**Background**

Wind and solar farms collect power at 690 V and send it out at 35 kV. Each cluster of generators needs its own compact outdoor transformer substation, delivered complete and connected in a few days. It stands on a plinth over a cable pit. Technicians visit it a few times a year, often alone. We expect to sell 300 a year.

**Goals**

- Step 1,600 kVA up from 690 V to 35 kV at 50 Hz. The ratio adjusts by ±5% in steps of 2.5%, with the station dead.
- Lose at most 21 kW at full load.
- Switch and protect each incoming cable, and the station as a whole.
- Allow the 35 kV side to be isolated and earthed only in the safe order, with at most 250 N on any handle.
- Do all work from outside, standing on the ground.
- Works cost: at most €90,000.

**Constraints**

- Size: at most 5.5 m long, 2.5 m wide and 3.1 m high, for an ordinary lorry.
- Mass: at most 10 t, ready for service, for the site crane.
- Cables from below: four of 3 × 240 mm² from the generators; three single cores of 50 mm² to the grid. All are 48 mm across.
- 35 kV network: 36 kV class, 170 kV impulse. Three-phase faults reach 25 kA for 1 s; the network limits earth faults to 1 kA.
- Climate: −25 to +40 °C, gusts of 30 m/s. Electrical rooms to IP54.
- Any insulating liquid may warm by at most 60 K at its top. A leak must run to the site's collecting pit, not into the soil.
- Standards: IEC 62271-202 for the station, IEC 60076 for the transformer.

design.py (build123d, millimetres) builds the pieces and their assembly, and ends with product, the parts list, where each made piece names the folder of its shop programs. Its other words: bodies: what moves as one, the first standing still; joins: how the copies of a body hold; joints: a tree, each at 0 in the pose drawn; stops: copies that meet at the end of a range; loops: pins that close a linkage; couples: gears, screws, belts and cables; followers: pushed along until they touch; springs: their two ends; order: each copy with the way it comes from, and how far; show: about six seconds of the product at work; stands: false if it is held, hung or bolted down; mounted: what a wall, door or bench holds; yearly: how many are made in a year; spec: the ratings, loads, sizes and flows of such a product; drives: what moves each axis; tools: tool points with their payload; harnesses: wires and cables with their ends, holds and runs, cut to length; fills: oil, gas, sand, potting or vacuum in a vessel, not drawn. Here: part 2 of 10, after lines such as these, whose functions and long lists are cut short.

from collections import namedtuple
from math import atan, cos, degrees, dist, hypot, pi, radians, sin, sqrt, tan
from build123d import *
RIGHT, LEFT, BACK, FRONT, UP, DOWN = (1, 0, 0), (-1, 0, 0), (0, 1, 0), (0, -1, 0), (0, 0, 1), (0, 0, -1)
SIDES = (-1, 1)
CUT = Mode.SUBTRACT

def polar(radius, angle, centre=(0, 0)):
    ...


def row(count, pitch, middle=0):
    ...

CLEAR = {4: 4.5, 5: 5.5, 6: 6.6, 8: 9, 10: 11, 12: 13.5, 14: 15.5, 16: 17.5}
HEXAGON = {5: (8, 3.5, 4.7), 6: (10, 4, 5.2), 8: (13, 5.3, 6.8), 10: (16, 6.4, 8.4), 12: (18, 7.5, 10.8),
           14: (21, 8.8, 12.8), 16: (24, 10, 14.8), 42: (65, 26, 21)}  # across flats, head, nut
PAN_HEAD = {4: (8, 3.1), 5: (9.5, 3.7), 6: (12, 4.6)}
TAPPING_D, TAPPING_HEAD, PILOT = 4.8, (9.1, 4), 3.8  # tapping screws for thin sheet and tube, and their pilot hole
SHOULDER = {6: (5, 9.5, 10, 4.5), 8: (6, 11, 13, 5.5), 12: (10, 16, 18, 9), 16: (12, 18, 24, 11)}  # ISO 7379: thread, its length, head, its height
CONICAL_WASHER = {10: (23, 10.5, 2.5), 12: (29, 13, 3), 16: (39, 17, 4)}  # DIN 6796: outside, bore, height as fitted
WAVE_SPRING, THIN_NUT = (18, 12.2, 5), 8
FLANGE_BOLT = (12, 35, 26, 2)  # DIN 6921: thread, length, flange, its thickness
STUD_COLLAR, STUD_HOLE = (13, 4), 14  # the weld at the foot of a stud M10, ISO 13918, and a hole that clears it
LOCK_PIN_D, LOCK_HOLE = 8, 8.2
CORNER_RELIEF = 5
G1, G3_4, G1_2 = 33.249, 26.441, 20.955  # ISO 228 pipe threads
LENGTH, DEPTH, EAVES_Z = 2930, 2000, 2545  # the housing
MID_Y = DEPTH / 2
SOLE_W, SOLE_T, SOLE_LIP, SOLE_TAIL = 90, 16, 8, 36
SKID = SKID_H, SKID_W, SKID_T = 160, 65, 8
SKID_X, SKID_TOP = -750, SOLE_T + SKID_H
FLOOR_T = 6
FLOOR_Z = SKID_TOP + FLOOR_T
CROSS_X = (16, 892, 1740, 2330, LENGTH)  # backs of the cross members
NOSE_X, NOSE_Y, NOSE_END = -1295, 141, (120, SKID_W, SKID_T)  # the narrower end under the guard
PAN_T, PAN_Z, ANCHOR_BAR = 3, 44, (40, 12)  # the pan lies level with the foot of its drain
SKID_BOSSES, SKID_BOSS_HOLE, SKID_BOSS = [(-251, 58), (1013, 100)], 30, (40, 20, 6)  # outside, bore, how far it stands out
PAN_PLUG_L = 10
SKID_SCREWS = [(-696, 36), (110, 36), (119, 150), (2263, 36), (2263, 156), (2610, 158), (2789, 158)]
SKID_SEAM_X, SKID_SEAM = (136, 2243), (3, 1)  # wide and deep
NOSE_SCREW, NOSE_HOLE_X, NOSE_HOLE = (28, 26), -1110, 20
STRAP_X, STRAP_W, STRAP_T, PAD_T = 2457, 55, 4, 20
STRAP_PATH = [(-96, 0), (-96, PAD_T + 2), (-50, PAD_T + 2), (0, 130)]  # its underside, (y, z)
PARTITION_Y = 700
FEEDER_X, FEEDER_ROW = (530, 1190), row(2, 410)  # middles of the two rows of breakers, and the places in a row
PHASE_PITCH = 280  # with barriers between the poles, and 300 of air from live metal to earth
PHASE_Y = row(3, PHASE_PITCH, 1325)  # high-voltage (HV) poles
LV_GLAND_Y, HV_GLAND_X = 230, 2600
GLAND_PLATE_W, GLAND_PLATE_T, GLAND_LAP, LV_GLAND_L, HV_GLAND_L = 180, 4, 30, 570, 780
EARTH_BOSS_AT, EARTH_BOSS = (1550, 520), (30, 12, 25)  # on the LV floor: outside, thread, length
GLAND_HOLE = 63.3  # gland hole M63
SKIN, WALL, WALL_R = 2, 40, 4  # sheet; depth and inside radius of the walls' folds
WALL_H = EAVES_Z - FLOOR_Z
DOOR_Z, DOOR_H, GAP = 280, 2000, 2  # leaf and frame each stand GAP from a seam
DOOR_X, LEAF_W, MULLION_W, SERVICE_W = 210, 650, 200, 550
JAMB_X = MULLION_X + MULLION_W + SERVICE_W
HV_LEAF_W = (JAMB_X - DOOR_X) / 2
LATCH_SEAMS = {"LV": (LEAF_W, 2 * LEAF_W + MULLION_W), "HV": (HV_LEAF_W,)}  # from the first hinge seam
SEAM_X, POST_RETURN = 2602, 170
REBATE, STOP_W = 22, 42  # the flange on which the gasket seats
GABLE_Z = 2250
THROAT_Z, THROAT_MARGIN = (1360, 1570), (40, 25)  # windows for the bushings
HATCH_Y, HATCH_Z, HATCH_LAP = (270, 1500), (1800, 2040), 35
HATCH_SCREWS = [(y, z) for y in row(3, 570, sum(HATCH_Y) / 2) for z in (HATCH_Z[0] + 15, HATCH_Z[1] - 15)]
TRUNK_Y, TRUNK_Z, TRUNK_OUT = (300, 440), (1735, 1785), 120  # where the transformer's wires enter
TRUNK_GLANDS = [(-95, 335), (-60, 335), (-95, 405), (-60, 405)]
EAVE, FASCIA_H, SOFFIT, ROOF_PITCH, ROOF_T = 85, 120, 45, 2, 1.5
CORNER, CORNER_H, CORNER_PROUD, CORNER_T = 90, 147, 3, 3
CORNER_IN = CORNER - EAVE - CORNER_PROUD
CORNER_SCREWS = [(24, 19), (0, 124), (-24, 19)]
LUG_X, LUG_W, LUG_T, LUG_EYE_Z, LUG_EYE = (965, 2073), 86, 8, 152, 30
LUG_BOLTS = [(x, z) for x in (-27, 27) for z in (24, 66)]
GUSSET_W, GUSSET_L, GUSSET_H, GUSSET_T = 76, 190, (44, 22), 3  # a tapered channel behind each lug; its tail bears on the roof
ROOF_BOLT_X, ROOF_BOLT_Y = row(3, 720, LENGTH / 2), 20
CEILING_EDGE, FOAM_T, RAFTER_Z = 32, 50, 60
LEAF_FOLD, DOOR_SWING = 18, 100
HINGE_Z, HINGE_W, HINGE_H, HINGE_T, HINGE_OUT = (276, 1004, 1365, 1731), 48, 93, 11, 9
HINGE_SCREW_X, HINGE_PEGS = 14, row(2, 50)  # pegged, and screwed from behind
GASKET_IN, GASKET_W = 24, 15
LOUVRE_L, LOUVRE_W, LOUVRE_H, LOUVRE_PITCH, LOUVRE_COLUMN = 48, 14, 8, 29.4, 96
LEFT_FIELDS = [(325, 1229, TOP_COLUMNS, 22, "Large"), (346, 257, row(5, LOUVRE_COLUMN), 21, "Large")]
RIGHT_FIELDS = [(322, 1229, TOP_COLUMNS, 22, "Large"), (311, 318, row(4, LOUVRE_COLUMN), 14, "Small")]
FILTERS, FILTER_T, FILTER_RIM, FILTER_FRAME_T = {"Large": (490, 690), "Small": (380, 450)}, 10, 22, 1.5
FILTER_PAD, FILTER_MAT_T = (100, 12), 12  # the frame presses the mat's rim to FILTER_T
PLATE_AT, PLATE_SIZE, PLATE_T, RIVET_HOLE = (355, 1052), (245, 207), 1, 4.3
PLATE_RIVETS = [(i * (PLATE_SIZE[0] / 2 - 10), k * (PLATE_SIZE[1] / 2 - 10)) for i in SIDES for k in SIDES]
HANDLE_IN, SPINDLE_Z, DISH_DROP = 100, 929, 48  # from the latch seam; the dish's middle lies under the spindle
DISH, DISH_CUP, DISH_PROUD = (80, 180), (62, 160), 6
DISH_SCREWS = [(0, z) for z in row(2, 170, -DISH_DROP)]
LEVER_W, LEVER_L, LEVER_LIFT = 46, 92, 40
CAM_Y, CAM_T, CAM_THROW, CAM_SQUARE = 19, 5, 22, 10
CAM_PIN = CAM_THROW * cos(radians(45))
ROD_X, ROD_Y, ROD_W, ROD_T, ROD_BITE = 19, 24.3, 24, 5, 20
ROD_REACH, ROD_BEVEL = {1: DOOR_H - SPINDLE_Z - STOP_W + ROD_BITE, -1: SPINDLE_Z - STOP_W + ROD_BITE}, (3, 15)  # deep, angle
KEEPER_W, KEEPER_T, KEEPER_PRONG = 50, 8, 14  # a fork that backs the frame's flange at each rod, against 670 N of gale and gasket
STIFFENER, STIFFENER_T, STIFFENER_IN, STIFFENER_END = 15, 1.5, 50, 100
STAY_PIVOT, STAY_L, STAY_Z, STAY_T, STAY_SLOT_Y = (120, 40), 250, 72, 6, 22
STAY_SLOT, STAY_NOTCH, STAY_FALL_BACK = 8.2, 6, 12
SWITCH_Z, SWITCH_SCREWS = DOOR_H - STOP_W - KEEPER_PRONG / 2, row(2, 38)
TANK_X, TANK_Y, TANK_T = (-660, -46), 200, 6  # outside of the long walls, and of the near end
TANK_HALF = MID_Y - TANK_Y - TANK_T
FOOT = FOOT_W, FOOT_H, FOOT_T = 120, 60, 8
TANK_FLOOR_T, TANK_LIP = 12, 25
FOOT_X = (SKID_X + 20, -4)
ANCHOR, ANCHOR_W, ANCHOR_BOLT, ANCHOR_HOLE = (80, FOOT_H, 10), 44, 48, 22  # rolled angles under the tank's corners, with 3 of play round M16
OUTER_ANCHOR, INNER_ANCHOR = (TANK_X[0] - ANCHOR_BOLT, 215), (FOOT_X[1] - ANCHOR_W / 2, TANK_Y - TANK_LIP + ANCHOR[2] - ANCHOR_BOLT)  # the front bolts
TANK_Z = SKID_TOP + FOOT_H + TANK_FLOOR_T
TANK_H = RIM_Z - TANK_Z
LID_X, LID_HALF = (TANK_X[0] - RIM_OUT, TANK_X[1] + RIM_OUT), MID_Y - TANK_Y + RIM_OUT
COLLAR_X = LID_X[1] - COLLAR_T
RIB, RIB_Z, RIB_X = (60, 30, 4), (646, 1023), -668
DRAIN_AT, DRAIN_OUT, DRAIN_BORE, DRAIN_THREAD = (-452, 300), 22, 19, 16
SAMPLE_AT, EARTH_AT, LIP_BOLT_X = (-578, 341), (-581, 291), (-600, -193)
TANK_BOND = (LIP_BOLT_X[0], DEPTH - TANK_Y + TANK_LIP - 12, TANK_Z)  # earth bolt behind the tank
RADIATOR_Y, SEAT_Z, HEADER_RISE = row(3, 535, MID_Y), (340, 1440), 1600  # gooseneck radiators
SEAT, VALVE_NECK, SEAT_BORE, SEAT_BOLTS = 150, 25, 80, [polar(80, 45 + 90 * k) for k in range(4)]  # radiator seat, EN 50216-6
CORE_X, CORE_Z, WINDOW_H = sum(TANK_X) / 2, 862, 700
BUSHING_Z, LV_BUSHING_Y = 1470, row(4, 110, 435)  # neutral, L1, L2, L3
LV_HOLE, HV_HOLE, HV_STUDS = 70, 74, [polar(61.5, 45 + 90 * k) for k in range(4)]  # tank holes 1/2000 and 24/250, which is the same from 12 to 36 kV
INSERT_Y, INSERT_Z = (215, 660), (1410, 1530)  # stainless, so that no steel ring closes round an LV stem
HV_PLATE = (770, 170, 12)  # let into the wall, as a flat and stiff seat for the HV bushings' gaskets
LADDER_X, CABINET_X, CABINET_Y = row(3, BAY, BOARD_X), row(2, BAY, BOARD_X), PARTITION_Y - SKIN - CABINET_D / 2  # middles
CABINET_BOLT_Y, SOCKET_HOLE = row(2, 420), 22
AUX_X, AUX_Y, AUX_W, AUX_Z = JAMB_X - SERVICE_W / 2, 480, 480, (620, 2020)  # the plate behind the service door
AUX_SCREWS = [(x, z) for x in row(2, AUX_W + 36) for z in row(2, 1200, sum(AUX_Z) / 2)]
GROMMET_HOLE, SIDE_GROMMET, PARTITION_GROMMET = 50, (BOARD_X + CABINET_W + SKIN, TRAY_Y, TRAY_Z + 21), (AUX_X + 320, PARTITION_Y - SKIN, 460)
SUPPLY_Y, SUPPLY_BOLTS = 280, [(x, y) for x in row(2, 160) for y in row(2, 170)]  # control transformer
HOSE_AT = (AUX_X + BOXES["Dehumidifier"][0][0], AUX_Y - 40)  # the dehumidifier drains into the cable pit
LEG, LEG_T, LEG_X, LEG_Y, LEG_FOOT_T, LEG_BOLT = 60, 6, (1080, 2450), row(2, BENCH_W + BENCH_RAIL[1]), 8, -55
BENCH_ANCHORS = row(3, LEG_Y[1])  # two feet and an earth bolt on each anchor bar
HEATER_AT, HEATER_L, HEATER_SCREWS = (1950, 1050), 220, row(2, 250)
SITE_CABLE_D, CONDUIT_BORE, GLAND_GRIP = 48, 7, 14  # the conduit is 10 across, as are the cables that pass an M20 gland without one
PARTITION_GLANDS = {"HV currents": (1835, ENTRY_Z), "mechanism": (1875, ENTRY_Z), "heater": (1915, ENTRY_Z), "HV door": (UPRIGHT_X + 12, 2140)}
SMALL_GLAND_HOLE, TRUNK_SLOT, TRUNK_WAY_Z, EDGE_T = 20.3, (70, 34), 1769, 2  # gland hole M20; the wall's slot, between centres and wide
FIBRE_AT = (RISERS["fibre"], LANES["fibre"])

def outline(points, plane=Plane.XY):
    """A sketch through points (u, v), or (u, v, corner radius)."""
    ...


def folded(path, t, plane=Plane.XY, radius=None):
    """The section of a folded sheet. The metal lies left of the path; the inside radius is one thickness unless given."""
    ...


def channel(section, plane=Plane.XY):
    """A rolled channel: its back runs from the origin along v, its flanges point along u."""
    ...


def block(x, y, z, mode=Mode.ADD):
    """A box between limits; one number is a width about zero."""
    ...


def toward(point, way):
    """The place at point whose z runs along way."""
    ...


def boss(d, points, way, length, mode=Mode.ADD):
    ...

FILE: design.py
def drill(d, points, way, depth):
    boss(d, points, way, depth, CUT)


def slot(length, width, points, way, depth):
    """Slots along x, length between centres."""
    with BuildSketch(*[Plane(toward(p, way)) for p in points]) as sketch:
        SlotCenterToCenter(length, width)
    extrude(sketch.sketch, depth, way, mode=CUT)


def routed_window(u, v, plane, depth, relief=CORNER_RELIEF):
    """Cuts a window between limits, on both sides of the plane. Its corners are drilled out, so that a square bar fits where a cutter ran."""
    corners = [(u[0], v[0]), (u[1], v[0]), (u[1], v[1]), (u[0], v[1])]
    with BuildSketch(plane) as sketch:
        Polygon(*corners, align=None)
        with Locations(*corners):
            Circle(relief / 2)
    extrude(sketch.sketch, depth / 2, both=True, mode=CUT)


def arc_slot(radius, angles, width, plane, depth):
    """Cuts a curved slot about the plane's origin; angles are those of its two centres."""
    with BuildSketch(plane) as sketch:
        SlotArc(Edge.make_circle(radius, start_angle=min(angles), end_angle=max(angles)), width)
    extrude(sketch.sketch, depth, plane.z_dir, mode=CUT)


def bevel(edge, deep, angle, faces):
    """A lead-in on a plate that stands in the xz plane. edge: a point (x, z) on it and the angle at which it faces; faces: each (y, side)."""
    (x, z), (u, v) = edge[0], polar(1, edge[1])
    across = Plane((x, 0, z), x_dir=(u, 0, v), z_dir=(-v, 0, u))
    for y, side in faces:
        extrude(outline([(0, y), (0, y - side * deep), (-deep / tan(radians(angle)), y)], across), 70, both=True, mode=CUT)


def hexagon(flats, z0, z1, mode=Mode.ADD):
    extrude(outline([polar(flats / sqrt(3), 60 * k) for k in range(6)], Plane.XY.offset(z0)), z1 - z0, UP, mode=mode)


def turned(profile, mode=Mode.ADD):
    """Revolves points (radius, z) about z."""
    revolve(outline(profile, Plane.XZ), Axis.Z, mode=mode)


def sheds(core, tip, z0, count, pitch):
    """The ribbed part of an insulator's profile."""
    return [p for k in range(count) for z in [z0 + k * pitch] for p in ((core, z - 8), (tip, z - 2), (tip, z + 2), (core, z + 8))]


def rounded(u, v, radius, plane=Plane.XY):
    """A rectangle between limits, with round corners."""
    return outline([(u[0], v[0], radius), (u[1], v[0], radius), (u[1], v[1], radius), (u[0], v[1], radius)], plane)


def square_tube(size, wall, length):
    half = size / 2
    extrude(rounded((-half, half), (-half, half), 2 * wall), length, UP)
    extrude(rounded((wall - half, half - wall), (wall - half, half - wall), wall), length, UP, mode=CUT)


def tray(x, z, depth, t, radius=WALL_R):
    """A panel with its face on y = 0 and four flanges toward +y."""
    notch = radius + t
    extrude(folded([(x[0], depth), (x[0], 0), (x[1], 0), (x[1], depth)], t, Plane.XY.offset(z[0] + notch), radius), z[1] - z[0] - 2 * notch, UP)
    extrude(folded([(depth, z[1]), (0, z[1]), (0, z[0]), (depth, z[0])], t, Plane.YZ.offset(x[0] + notch), radius), x[1] - x[0] - 2 * notch, RIGHT)


def bent_round(d, points, radius, mode=Mode.ADD):
    """Rod or pipe along points, bent to one centre-line radius."""
    with BuildLine(mode=Mode.PRIVATE) as path:
        FilletPolyline(*points, radius=radius)
    with BuildSketch(Plane(points[0], z_dir=Vector(points[1]) - Vector(points[0]))) as section:
        Circle(d / 2)
    sweep(section.sketch, path.wire(), mode=mode)


def ring(outside, bore, length):
    with BuildPart() as part:
        turned([(bore / 2, 0), (outside / 2, 0), (outside / 2, length), (bore / 2, length)])
    return part.part


# ================================================================ pieces: fasteners
def make_bolt(d, length):
    with BuildPart() as part:
        hexagon(HEXAGON[d][0], 0, HEXAGON[d][1])
        boss(d, [(0, 0, 0)], DOWN, length)
    return part.part


def make_sprung_bolt(d, length):
    (outside, _, thick), (flats, head, _) = CONICAL_WASHER[d], HEXAGON[d]
    with BuildPart() as part:  # bolt and washer are drawn as one
        boss(outside, [(0, 0, 0)], UP, thick)
        hexagon(flats, thick, thick + head)
        boss(d, [(0, 0, thick)], DOWN, length)
    return part.part


def make_flange_bolt():
    d, length, flange, thick = FLANGE_BOLT
    with BuildPart() as part:
        turned([(0, -length), (d / 2, -length), (d / 2, 0), (flange / 2, 0), (flange / 2, thick), (d / 2, 2 * thick), (0, 2 * thick)])
        hexagon(16, 0, 11.5)
    return part.part


def make_screw(d, length):
    head, high = PAN_HEAD[d]
    with BuildPart() as part:
        turned([(0, -length), (d / 2, -length), (d / 2, 0), (head / 2, 0), (head / 2, high / 2), (0.3 * head, high), (0, high)])
    return part.part


def make_nut(d, high=None):
    high = high or HEXAGON[d][2]
    with BuildPart() as part:
        hexagon(HEXAGON[d][0], 0, high)
        drill(d, [(0, 0, 0)], UP, high)
    return part.part


def make_threaded_rod(d, length):
    with BuildPart() as part:
        boss(d, [(0, 0, 0)], DOWN, length)
    return part.part


def make_contact_nut():
    (outside, bore, high), (flats, _, nut) = WAVE_SPRING, HEXAGON[10]
    with BuildPart() as part:  # nut and spring are drawn as one
        boss(outside, [(0, 0, 0)], UP, high)
        hexagon(flats, high, high + nut)
        drill(bore, [(0, 0, 0)], UP, high)
        drill(10, [(0, 0, high)], UP, nut)
    return part.part


def make_tapping_screw(length):
    head, high = TAPPING_HEAD
    with BuildPart() as part:
        turned([(0, -length), (0.5, -length), (TAPPING_D / 2, 0.8 * TAPPING_D - length), (TAPPING_D / 2, 0), (head / 2, 0), (head / 2, 0.6 * high),
                (head / 3, high), (0, high)])
    return part.part


def make_weld_stud(d, length):
    with BuildPart() as part:
        boss(d, [(0, 0, 0)], UP, length)
        boss(STUD_COLLAR[0], [(0, 0, 0)], UP, STUD_COLLAR[1])
    return part.part


def make_shoulder_screw(d, length):
    thread, reach, head, high = SHOULDER[d]
    with BuildPart() as part:
        turned([(0, -reach), (thread / 2, -reach), (thread / 2, 0), (d / 2, 0), (d / 2, length), (head / 2, length),
                (head / 2, length + high), (0, length + high)])
        hexagon(d / 2, length + high / 2, length + high, CUT)
    return part.part


def make_sprung_nut():
    outside, bore, thick = CONICAL_WASHER[12]
    with BuildPart() as part:  # nut and washer are drawn as one
        boss(outside, [(0, 0, 0)], UP, thick)
        hexagon(HEXAGON[12][0], thick, thick + HEXAGON[12][2])
        drill(bore, [(0, 0, 0)], UP, thick)
        drill(12, [(0, 0, thick)], UP, HEXAGON[12][2])
    return part.part


def make_lock_pin(length):
    with BuildPart() as part:
        turned([(0, -length), (3, -length), (LOCK_PIN_D / 2, 2 - length), (LOCK_PIN_D / 2, 0), (6, 0), (6, 10), (9, 12), (9, 20, 3), (0, 20)])
    return part.part


# ================================================================ pieces: skid
def gland_screws(length):
    """Round a gland plate, (along, across)."""
    return [(u, k * (GLAND_PLATE_W - GLAND_LAP) / 2) for u in row(2, length - GLAND_LAP) for k in SIDES]


def make_skid_sole():
    with BuildPart() as part:
        block((0, LENGTH + SOLE_TAIL - SKID_X), SOLE_W, (0, SOLE_T))
    return part.part


def skid_seams():
    """The section of each groove in the skid's face, (x, y)."""
    wide, deep = SKID_SEAM
    return [[(u, v) for k, v in ((1, -deep), (-1, deep)) for u in row(2, k * wide, x - SKID_X)] for x in SKID_SEAM_X]


def make_skid_side():
    with BuildPart() as part:
        extrude(channel(SKID, Plane.YZ), LENGTH - SKID_X, RIGHT)
        drill(SKID_BOSS_HOLE, [(x - SKID_X, 0, z - SOLE_T) for x, z in SKID_BOSSES], BACK, SKID_T)
        drill(8, [(x - SKID_X, 0, z - SOLE_T) for x, z in SKID_SCREWS], BACK, SKID_T)
        for seam in skid_seams():
            extrude(outline(seam), SKID_H, UP, mode=CUT)
    return part.part


def make_rear_skid_side():
    x, z = SKID_SCREWS[0]
    with BuildPart() as part:
        extrude(channel(SKID, Plane.YZ), LENGTH - SKID_X, RIGHT)
        drill(8, [(x - SKID_X, 0, z - SOLE_T)], BACK, SKID_T)
    return part.part


def cross_member(holes=()):
    length = DEPTH - 2 * SKID_T
    with BuildPart() as part:
        extrude(channel(SKID, Plane.XZ), length / 2, both=True)
        for side in SIDES:  # coped into the side channels
            for z in (0, SKID_H - SKID_T):
                block((0, SKID_W), (side * (MID_Y - SKID_W), side * MID_Y), (z, z + SKID_T), CUT)
        for x, y in holes:
            drill(CLEAR[16], [(x, side * (MID_Y - y), SKID_H) for side in SIDES], DOWN, SKID_T)
    return part.part


def make_skid_cross_member():
    return cross_member()


def make_tank_bearer():
    return cross_member([(OUTER_ANCHOR[0] - SKID_X, OUTER_ANCHOR[1]), (CROSS_X[0] - INNER_ANCHOR[0], INNER_ANCHOR[1])])  # drilled for either side


def make_bearer_sole():
    with BuildPart() as part:  # takes the transformer's weight straight to the plinth
        block(SOLE_W, DEPTH - 2 * (SOLE_W - SOLE_LIP), (0, SOLE_T))
    return part.part


def skid_boss(bore, depth):
    outside, spigot, proud = SKID_BOSS[0] / 2, SKID_BOSS_HOLE / 2 - 0.1, SKID_BOSS[2]
    with BuildPart() as part:
        turned([(0, -SKID_T), (spigot, -SKID_T), (spigot, 0), (outside, 0), (outside, proud - 2), (outside - 2, proud), (0, proud)])
        drill(bore, [(0, 0, proud)], DOWN, depth)
    return part.part


def make_skid_boss():
    return skid_boss(SKID_BOSS[1], PAN_PLUG_L)


def make_pan_drain():
    return skid_boss(G1_2, SKID_BOSS[2] + SKID_T)  # G1/2, ISO 228; on site a pipe to the oil pit takes the plug's place


def make_pan_plug():
    with BuildPart() as part:
        boss(G1_2, [(0, 0, 0)], DOWN, PAN_PLUG_L)
        hexagon(10, -PAN_PLUG_L / 2, 0, CUT)
    return part.part


def make_skid_gusset():
    with BuildPart() as part:
        extrude(outline([(0, 0), (SOLE_TAIL, 0), (SOLE_TAIL, 8), (4, 70), (0, 70)], Plane.XZ), SKID_T, BACK)
        drill(14, [(15, 0, 16)], BACK, SKID_T)
    return part.part


def make_nose_sole():
    with BuildPart() as part:
        block((-SOLE_LIP, SKID_X - NOSE_X), SOLE_W, (0, SOLE_T))
    return part.part


def make_nose_side():
    with BuildPart() as part:
        extrude(channel(SKID, Plane.YZ), SKID_X - NOSE_X - SKID_W, RIGHT)
        drill(NOSE_HOLE, [(NOSE_HOLE_X - NOSE_X - SKID_W, 0, SKID_H / 2)], BACK, SKID_T)
    return part.part


def make_nose_end():
    with BuildPart() as part:
        extrude(channel(NOSE_END, Plane.XZ), MID_Y - NOSE_Y - SKID_T, both=True)
    return part.part


def make_nose_cheek():
    with BuildPart() as part:
        extrude(outline([(0, 0), (SKID_W, 0), (SKID_W, SKID_H), (36, SKID_H), (0, NOSE_END[0])], Plane.XZ), SKID_T, BACK)
        drill(8, [(NOSE_SCREW[0], 0, NOSE_SCREW[1])], BACK, SKID_T)
    return part.part


def make_tank_drip_pan():
    with BuildPart() as part:
        block((SKID_T, CROSS_X[0] - SKID_T - SKID_X), DEPTH - 2 * SKID_T, (0, PAN_T))
    return part.part


def make_earth_pad():
    with BuildPart() as part:
        extrude(outline([(0, -SOLE_LIP), (0, -78), (90, -78, 20), (90, -SOLE_LIP)]), PAD_T, UP)
        drill(22, [(48, -43, 0)], UP, PAD_T)  # for an anchor bolt
    return part.part


def make_earth_wedge():
    toe, knee, heel, top = STRAP_PATH
    lip, sole = SOLE_LIP + 1, SOLE_T + 1  # clear of the sole's edge
    with BuildPart() as part:
        extrude(outline([toe, (-lip, 0), (-lip, sole), (0, sole), top, (*heel, 2 * STRAP_T), (*knee, STRAP_T)], Plane.YZ), STRAP_W, RIGHT)
        drill(6, [strap_screw()[0] - strap_screw()[1] * STRAP_T], -strap_screw()[1], 10)
    return part.part


def make_earth_boss():
    return ring(*EARTH_BOSS)


def strap_screw():
    """Its place on the strap's slope, and the way that it faces."""
    heel, top = (Vector(STRAP_W / 2, *p) for p in STRAP_PATH[2:])
    along = (top - heel).normalized()
    out = Vector(0, -along.Z, along.Y)
    return top - along * 35 + out * STRAP_T, out


def make_earth_strap():
    with BuildPart() as part:
        extrude(folded(STRAP_PATH, STRAP_T, Plane.YZ), STRAP_W, RIGHT)
        drill(CLEAR[6], [strap_screw()[0]], -strap_screw()[1], STRAP_T)
    return part.part


def make_lv_floor():
    with BuildPart() as part:
        block((0, LENGTH), (0, PARTITION_Y), (0, FLOOR_T))
        drill(96, [(x + u, LV_GLAND_Y, 0) for x in FEEDER_X for u in FEEDER_ROW], UP, FLOOR_T)
        drill(6, [(x + u, LV_GLAND_Y + v, 0) for x in FEEDER_X for u, v in gland_screws(LV_GLAND_L)], UP, FLOOR_T)
        drill(CLEAR[8], [(x, CABINET_Y + y, 0) for x in LADDER_X[::2] for y in CABINET_BOLT_Y], UP, FLOOR_T)
        drill(6, [(AUX_X + u, SUPPLY_Y + v, 0) for u, v in SUPPLY_BOLTS], UP, FLOOR_T)
        drill(20, [(*HOSE_AT, 0), (*FIBRE_AT, 0)], UP, FLOOR_T)
    return part.part


def make_hv_floor():
    with BuildPart() as part:
        block((0, LENGTH), (0, DEPTH - PARTITION_Y), (0, FLOOR_T))
        across, along = GLAND_PLATE_W / 2 - GLAND_LAP, HV_GLAND_L / 2 - GLAND_LAP
        middle = PHASE_Y[1] - PARTITION_Y  # one opening for the three single cores
        extrude(rounded((HV_GLAND_X - across, HV_GLAND_X + across), (middle - along, middle + along), 10), FLOOR_T, UP, mode=CUT)
        drill(6, [(HV_GLAND_X + v, middle + u, 0) for u, v in gland_screws(HV_GLAND_L)], UP, FLOOR_T)
        drill(6, [(HEATER_AT[0] + x, HEATER_AT[1] - PARTITION_Y, 0) for x in HEATER_SCREWS], UP, FLOOR_T)
        drill(CLEAR[12], [(x + LEG_BOLT, middle + y, 0) for x in LEG_X for y in BENCH_ANCHORS], UP, FLOOR_T)
    return part.part


def anchor_bar(d, holes):
    """Under the floor, tapped for the bolts of what stands on it."""
    wide, thick = ANCHOR_BAR
    with BuildPart() as part:
        block(wide, holes[-1] - holes[0] + 2 * wide, (-thick, 0))
        drill(d, [(0, y, 0) for y in holes], DOWN, thick)
    return part.part


def make_cabinet_anchor_bar():
    return anchor_bar(8, CABINET_BOLT_Y)


def make_bench_anchor_bar():
    return anchor_bar(12, BENCH_ANCHORS)


def gland_plate(length, glands):
    with BuildPart() as part:
        extrude(rounded(row(2, length), row(2, GLAND_PLATE_W), 6), GLAND_PLATE_T, UP)
        drill(GLAND_HOLE, [(u, 0, 0) for u in glands], UP, GLAND_PLATE_T)
        drill(CLEAR[6], [(u, v, 0) for u, v in gland_screws(length)], UP, GLAND_PLATE_T)
    return part.part


def make_lv_gland_plate():
    return gland_plate(LV_GLAND_L, FEEDER_ROW)


def make_hv_gland_plate():
    return gland_plate(HV_GLAND_L, row(3, PHASE_PITCH))


def cable_gland(d, flats, high, reach, bore):
    with BuildPart() as part:
        turned([(0, -reach), (d / 2, -reach), (d / 2, high, d / 8), (0, high)])
        hexagon(flats, 0, 0.25 * high)
        hexagon(flats, 0.4 * high, 0.75 * high)
        drill(bore, [(0, 0, high)], DOWN, high + reach)
    return part.part


def make_power_gland():
    return cable_gland(63, 68, 50, 15, SITE_CABLE_D)


def make_wire_gland():
    return cable_gland(20, 24, 22, 8, 10)


def make_grommet():
    r = GROMMET_HOLE / 2 - 0.1
    with BuildPart() as part:
        turned([(r - 1.4, -10), (r - 0.4, -10), (r + 0.6, -SKIN - 0.1), (r, -SKIN - 0.1), (r, 0), (r + 3, 0), (r + 3, 2), (r - 1.4, 2, 1)])
    return part.part


def locknut(d, flats, high):
    with BuildPart() as part:
        hexagon(flats, 0, high)
        drill(d, [(0, 0, 0)], UP, high)
    return part.part


def make_gland_locknut():
    return locknut(63, 75, 10)


def make_small_locknut():
    return locknut(20, 26, 6)

# ================================================================ pieces: walls
def hinge_screws(x, z0=0):
    """Behind the four hinge leaves at x."""
    return [(x, SKIN, z0 + z) for z in HINGE_Z]


def hinge_holes(x, z0=0):
    drill(CLEAR[6], hinge_screws(x, z0), FRONT, SKIN)
    drill(CLEAR[5], [p for z in HINGE_PEGS for p in hinge_screws(x, z0 + z)], FRONT, SKIN)


def make_hinge_post():
    edge = DOOR_X - GAP
    with BuildPart() as part:
        extrude(folded([(WALL, POST_RETURN), (0, POST_RETURN), (0, 0), (edge, 0), (edge, REBATE), (DOOR_X + STOP_W, REBATE)], SKIN, radius=WALL_R), WALL_H, UP)
        hinge_holes(DOOR_X - HINGE_SCREW_X, DOOR_Z - FLOOR_Z)
    return part.part


def make_wide_post():
    wide = LENGTH - SEAM_X
    with BuildPart() as part:
        extrude(folded([(0, WALL), (0, 0), (wide, 0), (wide, POST_RETURN), (wide - WALL, POST_RETURN)], SKIN, radius=WALL_R), WALL_H, UP)
    return part.part


def make_jamb_panel():
    wide = SEAM_X - JAMB_X
    with BuildPart() as part:
        extrude(folded([(-STOP_W, REBATE), (GAP, REBATE), (GAP, 0), (wide, 0), (wide, WALL)], SKIN, radius=WALL_R), WALL_H, UP)
        hinge_holes(HINGE_SCREW_X, DOOR_Z - FLOOR_Z)
    return part.part


def door_rail(path):
    """Lintel or sill; its flanges end where the stop flanges of the posts begin."""
    span, notch = JAMB_X - DOOR_X, WALL_R + SKIN
    extrude(folded(path, SKIN, Plane.YZ.offset(GAP), WALL_R), span - 2 * GAP, RIGHT)
    (_, high), (_, low) = [p for p in path if p[0] == 0]
    extrude(folded([(-GAP, LEAF_FOLD), (-GAP, 0), (span + GAP, 0), (span + GAP, LEAF_FOLD)], SKIN, Plane.XY.offset(low + notch)),
            high - low - 2 * notch, UP)
    for ends in ((-GAP, STOP_W), (span - STOP_W, span + GAP)):
        block(ends, (REBATE - WALL_R - 1, WALL), DOOR_H, CUT)


def make_lintel():
    top = EAVES_Z - DOOR_Z - DOOR_H
    with BuildPart() as part:
        door_rail([(WALL, top), (0, top), (0, GAP), (REBATE, GAP), (REBATE, -STOP_W)])
        drill(CLEAR[10], [(x - DOOR_X, ROOF_BOLT_Y, top) for x in ROOF_BOLT_X], DOWN, SKIN)
    return part.part


def rod_places(wall, side):
    """x of a wall's upper (1) or lower (-1) latch rods."""
    return [DOOR_X + seam + HANDLE_IN + side * ROD_X for seam in LATCH_SEAMS[wall]]


def keeper(ends):
    """z from the edge of the frame's flange."""
    block(KEEPER_W, (0, KEEPER_T), ends)
    extrude(rounded(row(2, ROD_W + 3), row(2, 2 * (ROD_BITE + 6)), 2, Plane.XZ), KEEPER_T, BACK, mode=CUT)


def make_sill_keeper():
    with BuildPart() as part:
        keeper((FLOOR_Z + SKIN - DOOR_Z - STOP_W, 0))
    return part.part


def make_lintel_keeper():
    with BuildPart() as part:
        keeper((-KEEPER_PRONG, EAVES_Z - SKIN - DOOR_Z - DOOR_H + STOP_W))
        drill(CLEAR[4], [(x, 0, -KEEPER_PRONG / 2) for x in SWITCH_SCREWS], BACK, KEEPER_T)
    return part.part


def make_sill():
    low = FLOOR_Z - DOOR_Z
    with BuildPart() as part:
        door_rail([(REBATE, STOP_W), (REBATE, -GAP), (0, -GAP), (0, low), (WALL, low)])
    return part.part


def make_mullion():
    far = MULLION_W - GAP
    with BuildPart() as part:
        extrude(folded([(-STOP_W, REBATE), (GAP, REBATE), (GAP, 0), (far, 0), (far, REBATE), (MULLION_W + STOP_W, REBATE)], SKIN,
                       Plane.XY.offset(-GAP), WALL_R), DOOR_H + 2 * GAP, UP)
        for ends in ((-GAP, STOP_W), (DOOR_H - STOP_W, DOOR_H + GAP)):
            block((-STOP_W, MULLION_W + STOP_W), (REBATE - WALL_R - 1, WALL), ends, CUT)
        hinge_holes(HINGE_SCREW_X)
    return part.part


def make_end_panel():
    with BuildPart() as part:
        tray((0, PARTITION_Y - POST_RETURN), (0, WALL_H), WALL, SKIN)
    return part.part


def make_middle_end_panel():
    with BuildPart() as part:
        tray((0, DEPTH - 2 * PARTITION_Y), (0, WALL_H), WALL, SKIN)
    return part.part


def throat_panel(y0, y1, margins):
    """A panel of the wall toward the transformer. Its x runs from y1 toward the front."""
    tray((0, y1 - y0), (0, GABLE_Z - FLOOR_Z), WALL, SKIN)
    extrude(rounded((margins[1], y1 - y0 - margins[0]), [z - FLOOR_Z for z in THROAT_Z], 10, Plane.XZ), SKIN, BACK, mode=CUT)
    extrude(rounded((y1 - min(y1, HATCH_Y[1]) + HATCH_LAP, y1 - max(y0, HATCH_Y[0]) - HATCH_LAP),
                    (HATCH_Z[0] + HATCH_LAP - FLOOR_Z, HATCH_Z[1] - HATCH_LAP - FLOOR_Z), 10, Plane.XZ), SKIN, BACK, mode=CUT)
    drill(PILOT, [(y1 - y, 0, z - FLOOR_Z) for y, z in HATCH_SCREWS if y0 < y < y1], BACK, SKIN)


def make_lv_throat_panel():
    with BuildPart() as part:
        throat_panel(POST_RETURN, PARTITION_Y, THROAT_MARGIN)
        slot(*TRUNK_SLOT, [(PARTITION_Y - sum(TRUNK_Y) / 2, 0, sum(TRUNK_Z) / 2 - FLOOR_Z)], BACK, SKIN)
    return part.part


def make_hv_throat_panel():
    with BuildPart() as part:
        throat_panel(PARTITION_Y, DEPTH - POST_RETURN, THROAT_MARGIN[::-1])
    return part.part


def make_gable_panel():
    with BuildPart() as part:
        tray((0, DEPTH - 2 * POST_RETURN), (0, EAVES_Z - GABLE_Z), WALL, SKIN)
    return part.part


def make_hatch():
    with BuildPart() as part:
        extrude(rounded((0, HATCH_Y[1] - HATCH_Y[0]), (0, HATCH_Z[1] - HATCH_Z[0]), 6, Plane.YZ), 3, LEFT)
        drill(CLEAR[5], [(0, y - HATCH_Y[0], z - HATCH_Z[0]) for y, z in HATCH_SCREWS], LEFT, 3)
    return part.part


def make_wire_trunk():
    wide, high, out = TRUNK_Y[1] - TRUNK_Y[0], TRUNK_Z[1] - TRUNK_Z[0] - SKIN, TRUNK_OUT - SKIN
    with BuildPart() as part:
        extrude(folded([(0, high), (0, 0), (wide, 0), (wide, high)], 4, Plane.YZ), out, LEFT)
        block((-out, SKIN - out), (0, wide), (high - SKIN, high), CUT)
        drill(20, [(x, y - TRUNK_Y[0], 0) for x, y in TRUNK_GLANDS], UP, 4)
    return part.part


def make_wire_trunk_hood():
    high = TRUNK_Z[1] - TRUNK_Z[0]
    with BuildPart() as part:
        extrude(folded([(0, high), (-TRUNK_OUT, high), (-TRUNK_OUT, 0)], SKIN, Plane.XZ), TRUNK_Y[1] - TRUNK_Y[0], BACK)
    return part.part


def make_wire_tie_bar():
    with BuildPart() as part:
        block(8, (-25, 0), (-50, 110))
    return part.part


def make_partition():
    with BuildPart() as part:
        extrude(folded([(WALL, WALL_H), (0, WALL_H), (0, 0), (WALL, 0)], SKIN, Plane.YZ, WALL_R), LENGTH / 2 - WALL, RIGHT)
        drill(PILOT, [(AUX_X + x - LENGTH / 2, 0, z - FLOOR_Z) for x, z in AUX_SCREWS], BACK, SKIN)
        drill(GROMMET_HOLE, [(PARTITION_GROMMET[0] - LENGTH / 2, 0, PARTITION_GROMMET[2] - FLOOR_Z)], BACK, SKIN)
        drill(SMALL_GLAND_HOLE, [(x - LENGTH / 2, 0, z - FLOOR_Z) for x, z in PARTITION_GLANDS.values()], BACK, SKIN)
    return part.part


def make_plain_partition():
    with BuildPart() as part:
        extrude(folded([(WALL, WALL_H), (0, WALL_H), (0, 0), (WALL, 0)], SKIN, Plane.YZ, WALL_R), LENGTH / 2 - WALL, RIGHT)
    return part.part


# ================================================================ pieces: roof (z from the eaves)
def roof_line(y):
    """A point (y, z) under the roof's skin."""
    return y, FASCIA_H + (MID_Y + EAVE - abs(y - MID_Y)) * tan(radians(ROOF_PITCH))


def eave_fascia(lugs):
    with BuildPart() as part:
        extrude(folded([roof_line(30 - EAVE), roof_line(-EAVE), (-EAVE, 0), (SOFFIT, 0)], SKIN, Plane.YZ.offset(CORNER_IN), WALL_R),
                LENGTH - 2 * CORNER_IN, RIGHT)
        drill(CLEAR[10], [(x + u, -EAVE, z) for x in lugs for u, z in LUG_BOLTS], BACK, SKIN)
        drill(CLEAR[10], [(x, ROOF_BOLT_Y, 0) for x in ROOF_BOLT_X], UP, SKIN)
    return part.part


def make_front_fascia():
    return eave_fascia(LUG_X)


def make_rear_fascia():
    return eave_fascia([LENGTH - x for x in LUG_X])


def roof_slope():
    """Cuts an upright web to the roof's pitch."""
    extrude(outline([roof_line(-EAVE), roof_line(MID_Y), roof_line(DEPTH + EAVE), (DEPTH + EAVE, 300), (-EAVE, 300)], Plane.YZ), 100, both=True, mode=CUT)


def make_gable_fascia():
    with BuildPart() as part:
        extrude(folded([(-EAVE, 200), (-EAVE, 0), (SOFFIT, 0)], SKIN, Plane.XZ.offset(-CORNER_IN), WALL_R), DEPTH - 2 * CORNER_IN, BACK)
        roof_slope()
        for ends in ((0, SOFFIT), (DEPTH - SOFFIT, DEPTH)):
            block((CORNER_IN, SOFFIT), ends, (0, SKIN), CUT)
        for y in [y for middle in row(3, 660, MID_Y) for y in row(3, 90, middle)]:  # the roof space breathes here
            extrude(rounded((y - 30, y + 30), (80, 92), 5, Plane.YZ.offset(-EAVE)), SKIN, RIGHT, mode=CUT)
    return part.part


def make_rafter():
    start, end, web, foot = SKIN - EAVE, DEPTH + EAVE - SKIN, -SKIN / 2, RAFTER_Z + 22
    with BuildPart() as part:
        extrude(folded([(web, 200), (web, RAFTER_Z), (30, RAFTER_Z)], SKIN, Plane.XZ.offset(-start - 32)), end - start - 64, BACK)
        roof_slope()
        extrude(folded([(-30, end - SKIN), (web, end - SKIN), (web, start), (30, start)], SKIN, Plane.XY.offset(foot)), FASCIA_H - 8 - foot, UP)
    return part.part


def make_roof_skin():
    with BuildPart() as part:
        extrude(folded([roof_line(y) for y in (-EAVE, MID_Y, DEPTH + EAVE)], ROOF_T, Plane.YZ.offset(-EAVE)), LENGTH / 2 + EAVE, RIGHT)
        for ends in ((-2 * EAVE, CORNER_IN), (DEPTH - CORNER_IN, DEPTH + 2 * EAVE)):
            block((-EAVE, CORNER_IN), ends, (0, 200), CUT)
    return part.part


def make_ceiling():
    with BuildPart() as part:
        block((CEILING_EDGE, LENGTH / 2), (CEILING_EDGE, DEPTH - CEILING_EDGE), (0, ROOF_T))
    return part.part


def make_roof_foam():
    with BuildPart() as part:
        block((CEILING_EDGE + 20, LENGTH - CEILING_EDGE - 20), (CEILING_EDGE + 20, DEPTH - CEILING_EDGE - 20), (0, FOAM_T))
    return part.part


def make_roof_corner():
    with BuildPart() as part:
        square_tube(CORNER, CORNER_T, CORNER_H - 2 * CORNER_T)
        drill(6, [(x, -CORNER / 2, z) for x, z in CORNER_SCREWS], BACK, CORNER_T)
    return part.part


def make_rear_roof_corner():
    with BuildPart() as part:
        square_tube(CORNER, CORNER_T, CORNER_H - 2 * CORNER_T)
    return part.part


def make_roof_corner_cap():
    with BuildPart() as part:
        extrude(rounded(row(2, CORNER), row(2, CORNER), 2 * CORNER_T), CORNER_T, UP)
    return part.part


def make_roof_lug():
    with BuildPart() as part:
        block(LUG_W, (-LUG_T, 0), (0, LUG_EYE_Z))
        boss(LUG_W, [(0, 0, LUG_EYE_Z)], FRONT, LUG_T)
        drill(LUG_EYE, [(0, 0, LUG_EYE_Z + 3)], FRONT, LUG_T)
        drill(CLEAR[10], [(x, 0, z) for x, z in LUG_BOLTS], FRONT, LUG_T)
    return part.part


def make_roof_lug_backing():
    with BuildPart() as part:
        block(LUG_W, (0, 10), (10, 80))
        drill(10, [(x, 0, z) for x, z in LUG_BOLTS], BACK, 10)
    return part.part


def make_roof_anchor_plate():
    with BuildPart() as part:
        block((ROOF_BOLT_X[0] - 50, ROOF_BOLT_X[-1] + 50), 20, (0, 10))
        drill(10, [(x, 0, 0) for x in ROOF_BOLT_X], UP, 10)
    return part.part


def make_roof_lug_gusset():
    half, (high, low) = GUSSET_W / 2, GUSSET_H
    with BuildPart() as part:
        extrude(folded([(-half, high), (-half, 0), (half, 0), (half, high)], GUSSET_T, Plane.XZ), GUSSET_L, BACK)
        extrude(outline([(0, high), (GUSSET_L, high), (GUSSET_L, low)], Plane.YZ), half, both=True, mode=CUT)
    return part.part


# ================================================================ pieces: doors
def filter_middle(field):
    x, low, _, rows, _ = field
    return x, low + ((rows - 1) * LOUVRE_PITCH + LOUVRE_W) / 2


def filter_screws(size):
    return [(0, z) for z in row(2, FILTERS[size][1] - FILTER_RIM)]


def door_leaf(hand, wide, fields=()):
    """hand 1 is hinged on its left; hand -1 is hinged on its right and carries the handle."""
    tray(sorted((hand * GAP, hand * (wide - GAP))), (GAP, DOOR_H - GAP), LEAF_FOLD, SKIN, SKIN)
    hinge_holes(hand * HINGE_SCREW_X)
    if hand < 0:
        x = HANDLE_IN - wide
        block(row(2, DISH_CUP[0] + 0.4, x), (0, SKIN), row(2, DISH_CUP[1] + 0.4, SPINDLE_Z - DISH_DROP), CUT)
        drill(CLEAR[4], [(x + u, 0, SPINDLE_Z + v) for u, v in DISH_SCREWS], BACK, SKIN)
    cuts = [(hand * x + u, low + k * LOUVRE_PITCH) for x, low, columns, rows, _ in fields for u in columns for k in range(rows)]
    for y, mode in ((0, Mode.ADD), (SKIN, CUT)) if cuts else ():  # louvres: hoods that open downward
        with Locations(*[Pos(x, y, z) * Rot(0, 0, 180) for x, z in cuts]):
            Wedge(LOUVRE_L, LOUVRE_H, LOUVRE_W, LOUVRE_H, 0, LOUVRE_L - LOUVRE_H, 0, align=(Align.CENTER, Align.MIN, Align.MIN), mode=mode)


def make_lv_left_leaf():
    with BuildPart() as part:
        door_leaf(1, LEAF_W, LEFT_FIELDS)
        drill(RIVET_HOLE, [(PLATE_AT[0] + x, 0, PLATE_AT[1] + z) for x, z in PLATE_RIVETS], BACK, SKIN)
    return part.part


def make_lv_right_leaf():
    with BuildPart() as part:
        door_leaf(-1, LEAF_W, RIGHT_FIELDS)
    return part.part


def make_service_leaf():
    with BuildPart() as part:
        door_leaf(-1, SERVICE_W)
    return part.part


def make_hv_left_leaf():
    with BuildPart() as part:
        door_leaf(1, HV_LEAF_W)
    return part.part


def make_hv_right_leaf():
    with BuildPart() as part:
        door_leaf(-1, HV_LEAF_W)
    return part.part


def make_number_plate():
    with BuildPart() as part:
        extrude(rounded(row(2, PLATE_SIZE[0]), row(2, PLATE_SIZE[1]), 3, Plane.XZ), PLATE_T, FRONT)
        drill(RIVET_HOLE, [(x, 0, z) for x, z in PLATE_RIVETS], FRONT, PLATE_T)
    return part.part


def make_rivet():
    grip = PLATE_T + SKIN
    with BuildPart() as part:
        turned([(0, 2.4), (2, 1.8), (3.5, 0), (2, 0), (2, -grip), (3.5, -grip), (2, -grip - 1.8), (0, -grip - 2.4)])
    return part.part


def make_astragal():
    with BuildPart() as part:  # on the left leaf; the right leaf shuts on it
        extrude(folded([(-36, SKIN), (-10, SKIN), (-10, REBATE), (STOP_W, REBATE)], SKIN, Plane.XY.offset(STOP_W + 1)), DOOR_H - 2 * STOP_W - 2, UP)
    return part.part


def make_door_stiffener():
    with BuildPart() as part:
        square_tube(STIFFENER, STIFFENER_T, DOOR_H - 2 * STIFFENER_END)
    return part.part


def door_gasket(hand, wide):
    """All round a leaf with a handle; on the other leaf it is open at the astragal."""
    edge = GASKET_IN + GASKET_W
    with BuildPart() as part:  # drawn squeezed from 28 to 20
        block((hand * GASKET_IN, wide - 6 if hand > 0 else GASKET_IN - wide), (SKIN, REBATE), (GASKET_IN, DOOR_H - GASKET_IN))
        block((hand * edge, wide if hand > 0 else edge - wide), (SKIN, REBATE), (edge, DOOR_H - edge), CUT)
    return part.part


def make_lv_left_gasket():
    return door_gasket(1, LEAF_W)


def make_lv_right_gasket():
    return door_gasket(-1, LEAF_W)


def make_service_gasket():
    return door_gasket(-1, SERVICE_W)


def make_hv_left_gasket():
    return door_gasket(1, HV_LEAF_W)


def make_hv_right_gasket():
    return door_gasket(-1, HV_LEAF_W)


def make_filter_pad():
    with BuildPart() as part:
        block(FILTER_PAD[0], (0, FILTER_T), FILTER_PAD[1])
        drill(5, [(0, 0, 0)], BACK, FILTER_T)
    return part.part


def filter_mat(size):
    with BuildPart() as part:
        block(FILTERS[size][0], (0, FILTER_MAT_T), FILTERS[size][1])
        for x, z in filter_screws(size):
            block(row(2, FILTER_PAD[0] + 1, x), (0, FILTER_MAT_T), row(2, FILTER_PAD[1] + 1, z), CUT)
    return part.part


def filter_frame(size):
    wide, high = FILTERS[size]
    with BuildPart() as part:
        extrude(rounded(row(2, wide), row(2, high), 5, Plane.XZ), FILTER_FRAME_T, BACK)
        for side in SIDES:
            extrude(rounded(row(2, wide - 2 * FILTER_RIM), sorted((side * 8, side * (high / 2 - FILTER_RIM))), 5, Plane.XZ), FILTER_FRAME_T, BACK, mode=CUT)
        drill(CLEAR[5], [(x, 0, z) for x, z in filter_screws(size)], BACK, FILTER_FRAME_T)
    return part.part


def make_large_filter_mat():
    return filter_mat("Large")


def make_small_filter_mat():
    return filter_mat("Small")


def make_large_filter_frame():
    return filter_frame("Large")


def make_small_filter_frame():
    return filter_frame("Small")


def hinge_leaf(side, own, other):
    """One leaf with its own knuckles and room for the other's, each (z, length)."""
    extrude(rounded(sorted((side * GAP, side * HINGE_W / 2)), row(2, HINGE_H), 4, Plane.XZ), HINGE_T, FRONT)
    for z, length in other:
        drill(19, [(0, -HINGE_OUT, z)], UP, length)
    for z, length in own:
        boss(17, [(0, -HINGE_OUT, z)], UP, length)
    boss(5, [(side * HINGE_SCREW_X, 0, z) for z in HINGE_PEGS], BACK, SKIN)
    drill(6, [(side * HINGE_SCREW_X, 0, 0)], FRONT, 9)


def make_hinge_frame_leaf():
    end = HINGE_H / 2 - 22
    with BuildPart() as part:
        hinge_leaf(-1, [(-HINGE_H / 2, end), (22, end)], [(-22, 44)])
        boss(8, [(0, -HINGE_OUT, -22)], UP, 44)
    return part.part


def make_hinge_door_leaf():
    end = HINGE_H / 2 - 21.9
    with BuildPart() as part:
        hinge_leaf(1, [(-21.9, 43.8)], [(-HINGE_H / 2, end), (21.9, end)])
        drill(8.1, [(0, -HINGE_OUT, -22)], UP, 44)
    return part.part


def make_handle_dish():
    with BuildPart() as part:
        extrude(rounded(row(2, DISH[0]), row(2, DISH[1], -DISH_DROP), 6, Plane.XZ), DISH_PROUD, FRONT)
        chamfer(part.edges().group_by(Axis.Y)[0], 1.5)
        block(DISH_CUP[0], (0, 14), row(2, DISH_CUP[1], -DISH_DROP))
        boss(22, [(0, 0, 0)], BACK, CAM_Y - 0.2)
        block(LEVER_W + 10, (-DISH_PROUD, 11), (-122, 28), CUT)  # the lever's bed, and room for a finger under it
        drill(14.6, [(0, 0, 0)], BACK, CAM_Y)
        drill(4, [(x, 0, z) for x, z in DISH_SCREWS], FRONT, 4.5)
    return part.part


def make_handle_spindle():
    with BuildPart() as part:
        boss(LEVER_W, [(0, 4, 0)], BACK, 6.9)
        block(LEVER_W, (-4, 8), (4.2, 15))
        block(14, (-4, 4), (0, 5))  # the lever's knuckle and pin
        boss(8, [(-7, 0, 0)], RIGHT, 14)
        boss(4, [(-LEVER_W / 2, 0, 0)], RIGHT, LEVER_W)
        boss(14.5, [(0, 10, 0)], BACK, CAM_Y - 10)
        block(CAM_SQUARE, (CAM_Y, CAM_Y + CAM_T), CAM_SQUARE)
        drill(6, [(0, CAM_Y + CAM_T, 0)], FRONT, 12)
    return part.part


def make_handle_lever():
    with BuildPart() as part:
        block(LEVER_W, (-4, 4), (-LEVER_L, 0))
        boss(8, [(-LEVER_W / 2, 0, 0)], RIGHT, LEVER_W)
        extrude(rounded((-9, 0), (-LEVER_L, 24 - LEVER_L), 3, Plane.YZ), LEVER_W / 2 + 2, both=True)  # the flap over the key
        block(14.2, (-4, 4), (-6, 4), CUT)
        drill(4.1, [(-LEVER_W / 2, 0, 0)], RIGHT, LEVER_W)
    return part.part


def make_latch_cam():
    with BuildPart() as part:
        with BuildSketch(Plane.XZ):
            SlotCenterToCenter(2 * CAM_THROW - 8, 24, rotation=45)
            Rectangle(CAM_SQUARE + 0.1, CAM_SQUARE + 0.1, mode=CUT)
        extrude(amount=-CAM_T)
        drill(5, [(k * CAM_PIN, 0, k * CAM_PIN) for k in SIDES], BACK, CAM_T)
    return part.part


def latch_rod(reach):
    """From the cam's pin to behind the frame's flange, reach from the spindle."""
    half = ROD_W / 2
    with BuildPart() as part:
        extrude(outline([(-half, CAM_PIN - 10, 3), (half, CAM_PIN - 10, 3), (half, reach, 8), (-half, reach, 8)], Plane.XZ), ROD_T, BACK)
        slot(CAM_THROW - CAM_PIN, 6.2, [((CAM_THROW + CAM_PIN) / 2 - ROD_X, 0, CAM_PIN)], BACK, ROD_T)
        bevel(((0, reach), 90), *ROD_BEVEL, [(0, -1)])  # draws the leaf onto its gasket
    return part.part


def make_upper_latch_rod():
    return latch_rod(ROD_REACH[1])


def make_lower_latch_rod():
    return latch_rod(ROD_REACH[-1])


def make_rod_guide():
    with BuildPart() as part:
        extrude(folded([(SKIN, 38), (SKIN, 0), (ROD_Y + ROD_T + 8, 0)], SKIN, Plane.YZ), ROD_W / 2 + 6, both=True)
        block(ROD_W + 0.4, (ROD_Y - 0.2, ROD_Y + ROD_T + 0.2), (0, SKIN), CUT)
    return part.part


def stay_pin(swing):
    """How far from the hinge the stay's pin stands in its slot when the leaf has swung so far."""
    u, v, turn = STAY_PIVOT[0], STAY_PIVOT[1] + HINGE_OUT, radians(swing)
    return u * cos(turn) - v * sin(turn) + sqrt(STAY_L ** 2 - (u * sin(turn) + v * cos(turn) - STAY_SLOT_Y - HINGE_OUT) ** 2)


def stay_rail(hand):
    """As the open leaf falls back from its stop, the stay's pin drops into a notch and holds it against the wind; it is drawn out by hand."""
    run = stay_pin(0) - stay_pin(DOOR_SWING)
    with BuildPart() as part:
        extrude(folded([(SKIN, 26), (SKIN, -3), (STAY_SLOT_Y + 13, -3)], 3, Plane.YZ), run / 2 + 18, both=True)
        slot(run, STAY_SLOT, [(0, STAY_SLOT_Y, 0)], DOWN, 3)
        block(row(2, STAY_SLOT, hand * (STAY_FALL_BACK - run / 2)), (STAY_SLOT_Y - STAY_NOTCH, STAY_SLOT_Y), (-3, 0), CUT)
        drill(STAY_SLOT, [(hand * (STAY_FALL_BACK - run / 2), STAY_SLOT_Y - STAY_NOTCH, 0)], DOWN, 3)
    return part.part


def make_left_stay_rail():
    return stay_rail(1)


def make_stay_rail():
    return stay_rail(-1)


def make_stay_bracket():
    front, back, floor = REBATE + SKIN, STAY_PIVOT[1] + 14, FLOOR_Z - DOOR_Z - STAY_Z
    with BuildPart() as part:  # a post on the floor, stepped over the sill's foot
        extrude(outline([(front, 0), (front, floor + SKIN), (WALL + 1, floor + SKIN), (WALL + 1, floor), (back + 30, floor), (back, 0)], Plane.YZ),
                7.5, both=True)
        drill(6, [(0, STAY_PIVOT[1], 0)], DOWN, 16)
    return part.part


def make_stay_arm():
    with BuildPart() as part:
        with BuildSketch():
            with Locations((STAY_L / 2, 0)):
                SlotCenterToCenter(STAY_L, 18)
        extrude(amount=STAY_T)
        drill(STAY_SLOT, [(0, 0, 0)], UP, STAY_T)
        drill(6, [(STAY_L, 0, 0)], UP, STAY_T)
    return part.part


def make_door_switch():
    with BuildPart() as part:  # senses the back of the latch rod, 2.7 away
        block(KEEPER_W, (0, 8), (-7, 23))
        drill(4, [(x, 0, 0) for x in SWITCH_SCREWS], BACK, 8)
    return part.part


# ================================================================ pieces: tank
def make_tank_floor():
    half = MID_Y - TANK_Y + TANK_LIP
    with BuildPart() as part:
        block((RIB_X - CORE_X, LID_X[1] - CORE_X), 2 * half, (-TANK_FLOOR_T, 0))
        drill(10, [(x - CORE_X, 12 - half, 0) for x in LIP_BOLT_X] + [(TANK_BOND[0] - CORE_X, TANK_BOND[1] - MID_Y, 0)], DOWN, TANK_FLOOR_T)
    return part.part


def make_tank_foot():
    with BuildPart() as part:
        extrude(channel(FOOT, Plane((0, FOOT_W / 2, 0), x_dir=UP, z_dir=RIGHT)), FOOT_X[1] - FOOT_X[0], RIGHT)
    return part.part


def make_tank_anchor():
    toe, high, t = ANCHOR
    with BuildPart() as part:
        extrude(outline([(0, 0), (toe, 0), (toe, t), (t, t), (t, high), (0, high)], Plane.YZ), ANCHOR_W / 2, both=True)
        drill(ANCHOR_HOLE, [(0, ANCHOR_BOLT, 0)], UP, t)
    return part.part


def make_tank_front():
    with BuildPart() as part:
        block((0, COLLAR_X - TANK_X[0]), (0, TANK_T), (0, TANK_H))
        drill(G3_4 + 0.2, [(DRAIN_AT[0] - TANK_X[0], 0, DRAIN_AT[1] - TANK_Z)], BACK, TANK_T)
        drill(8, [(SAMPLE_AT[0] - TANK_X[0], 0, SAMPLE_AT[1] - TANK_Z)], BACK, TANK_T)
    return part.part


def make_tank_back():
    with BuildPart() as part:
        block((0, COLLAR_X - TANK_X[0]), (-TANK_T, 0), (0, TANK_H))
    return part.part


def make_radiator_wall():
    with BuildPart() as part:
        block((0, TANK_T), 2 * TANK_HALF, (0, TANK_H))
        drill(SEAT_BORE, [(0, y - MID_Y, z - TANK_Z) for y in RADIATOR_Y for z in SEAT_Z], RIGHT, TANK_T)
    return part.part


def make_bushing_wall():
    with BuildPart() as part:
        block((-TANK_T, 0), 2 * TANK_HALF, (0, TANK_H))
        extrude(rounded(row(2, HV_PLATE[0], PHASE_Y[1] - MID_Y), row(2, HV_PLATE[1], BUSHING_Z - TANK_Z), 20, Plane.YZ), TANK_T, LEFT, mode=CUT)
        extrude(rounded([y - MID_Y for y in INSERT_Y], [z - TANK_Z for z in INSERT_Z], 20, Plane.YZ), TANK_T, LEFT, mode=CUT)
    return part.part

def make_bushing_insert():
    with BuildPart() as part:
        extrude(rounded((0, INSERT_Y[1] - INSERT_Y[0]), [z - BUSHING_Z for z in INSERT_Z], 20, Plane.YZ), TANK_T, LEFT)
        drill(LV_HOLE, [(0, y - INSERT_Y[0], 0) for y in LV_BUSHING_Y], LEFT, TANK_T)
    return part.part
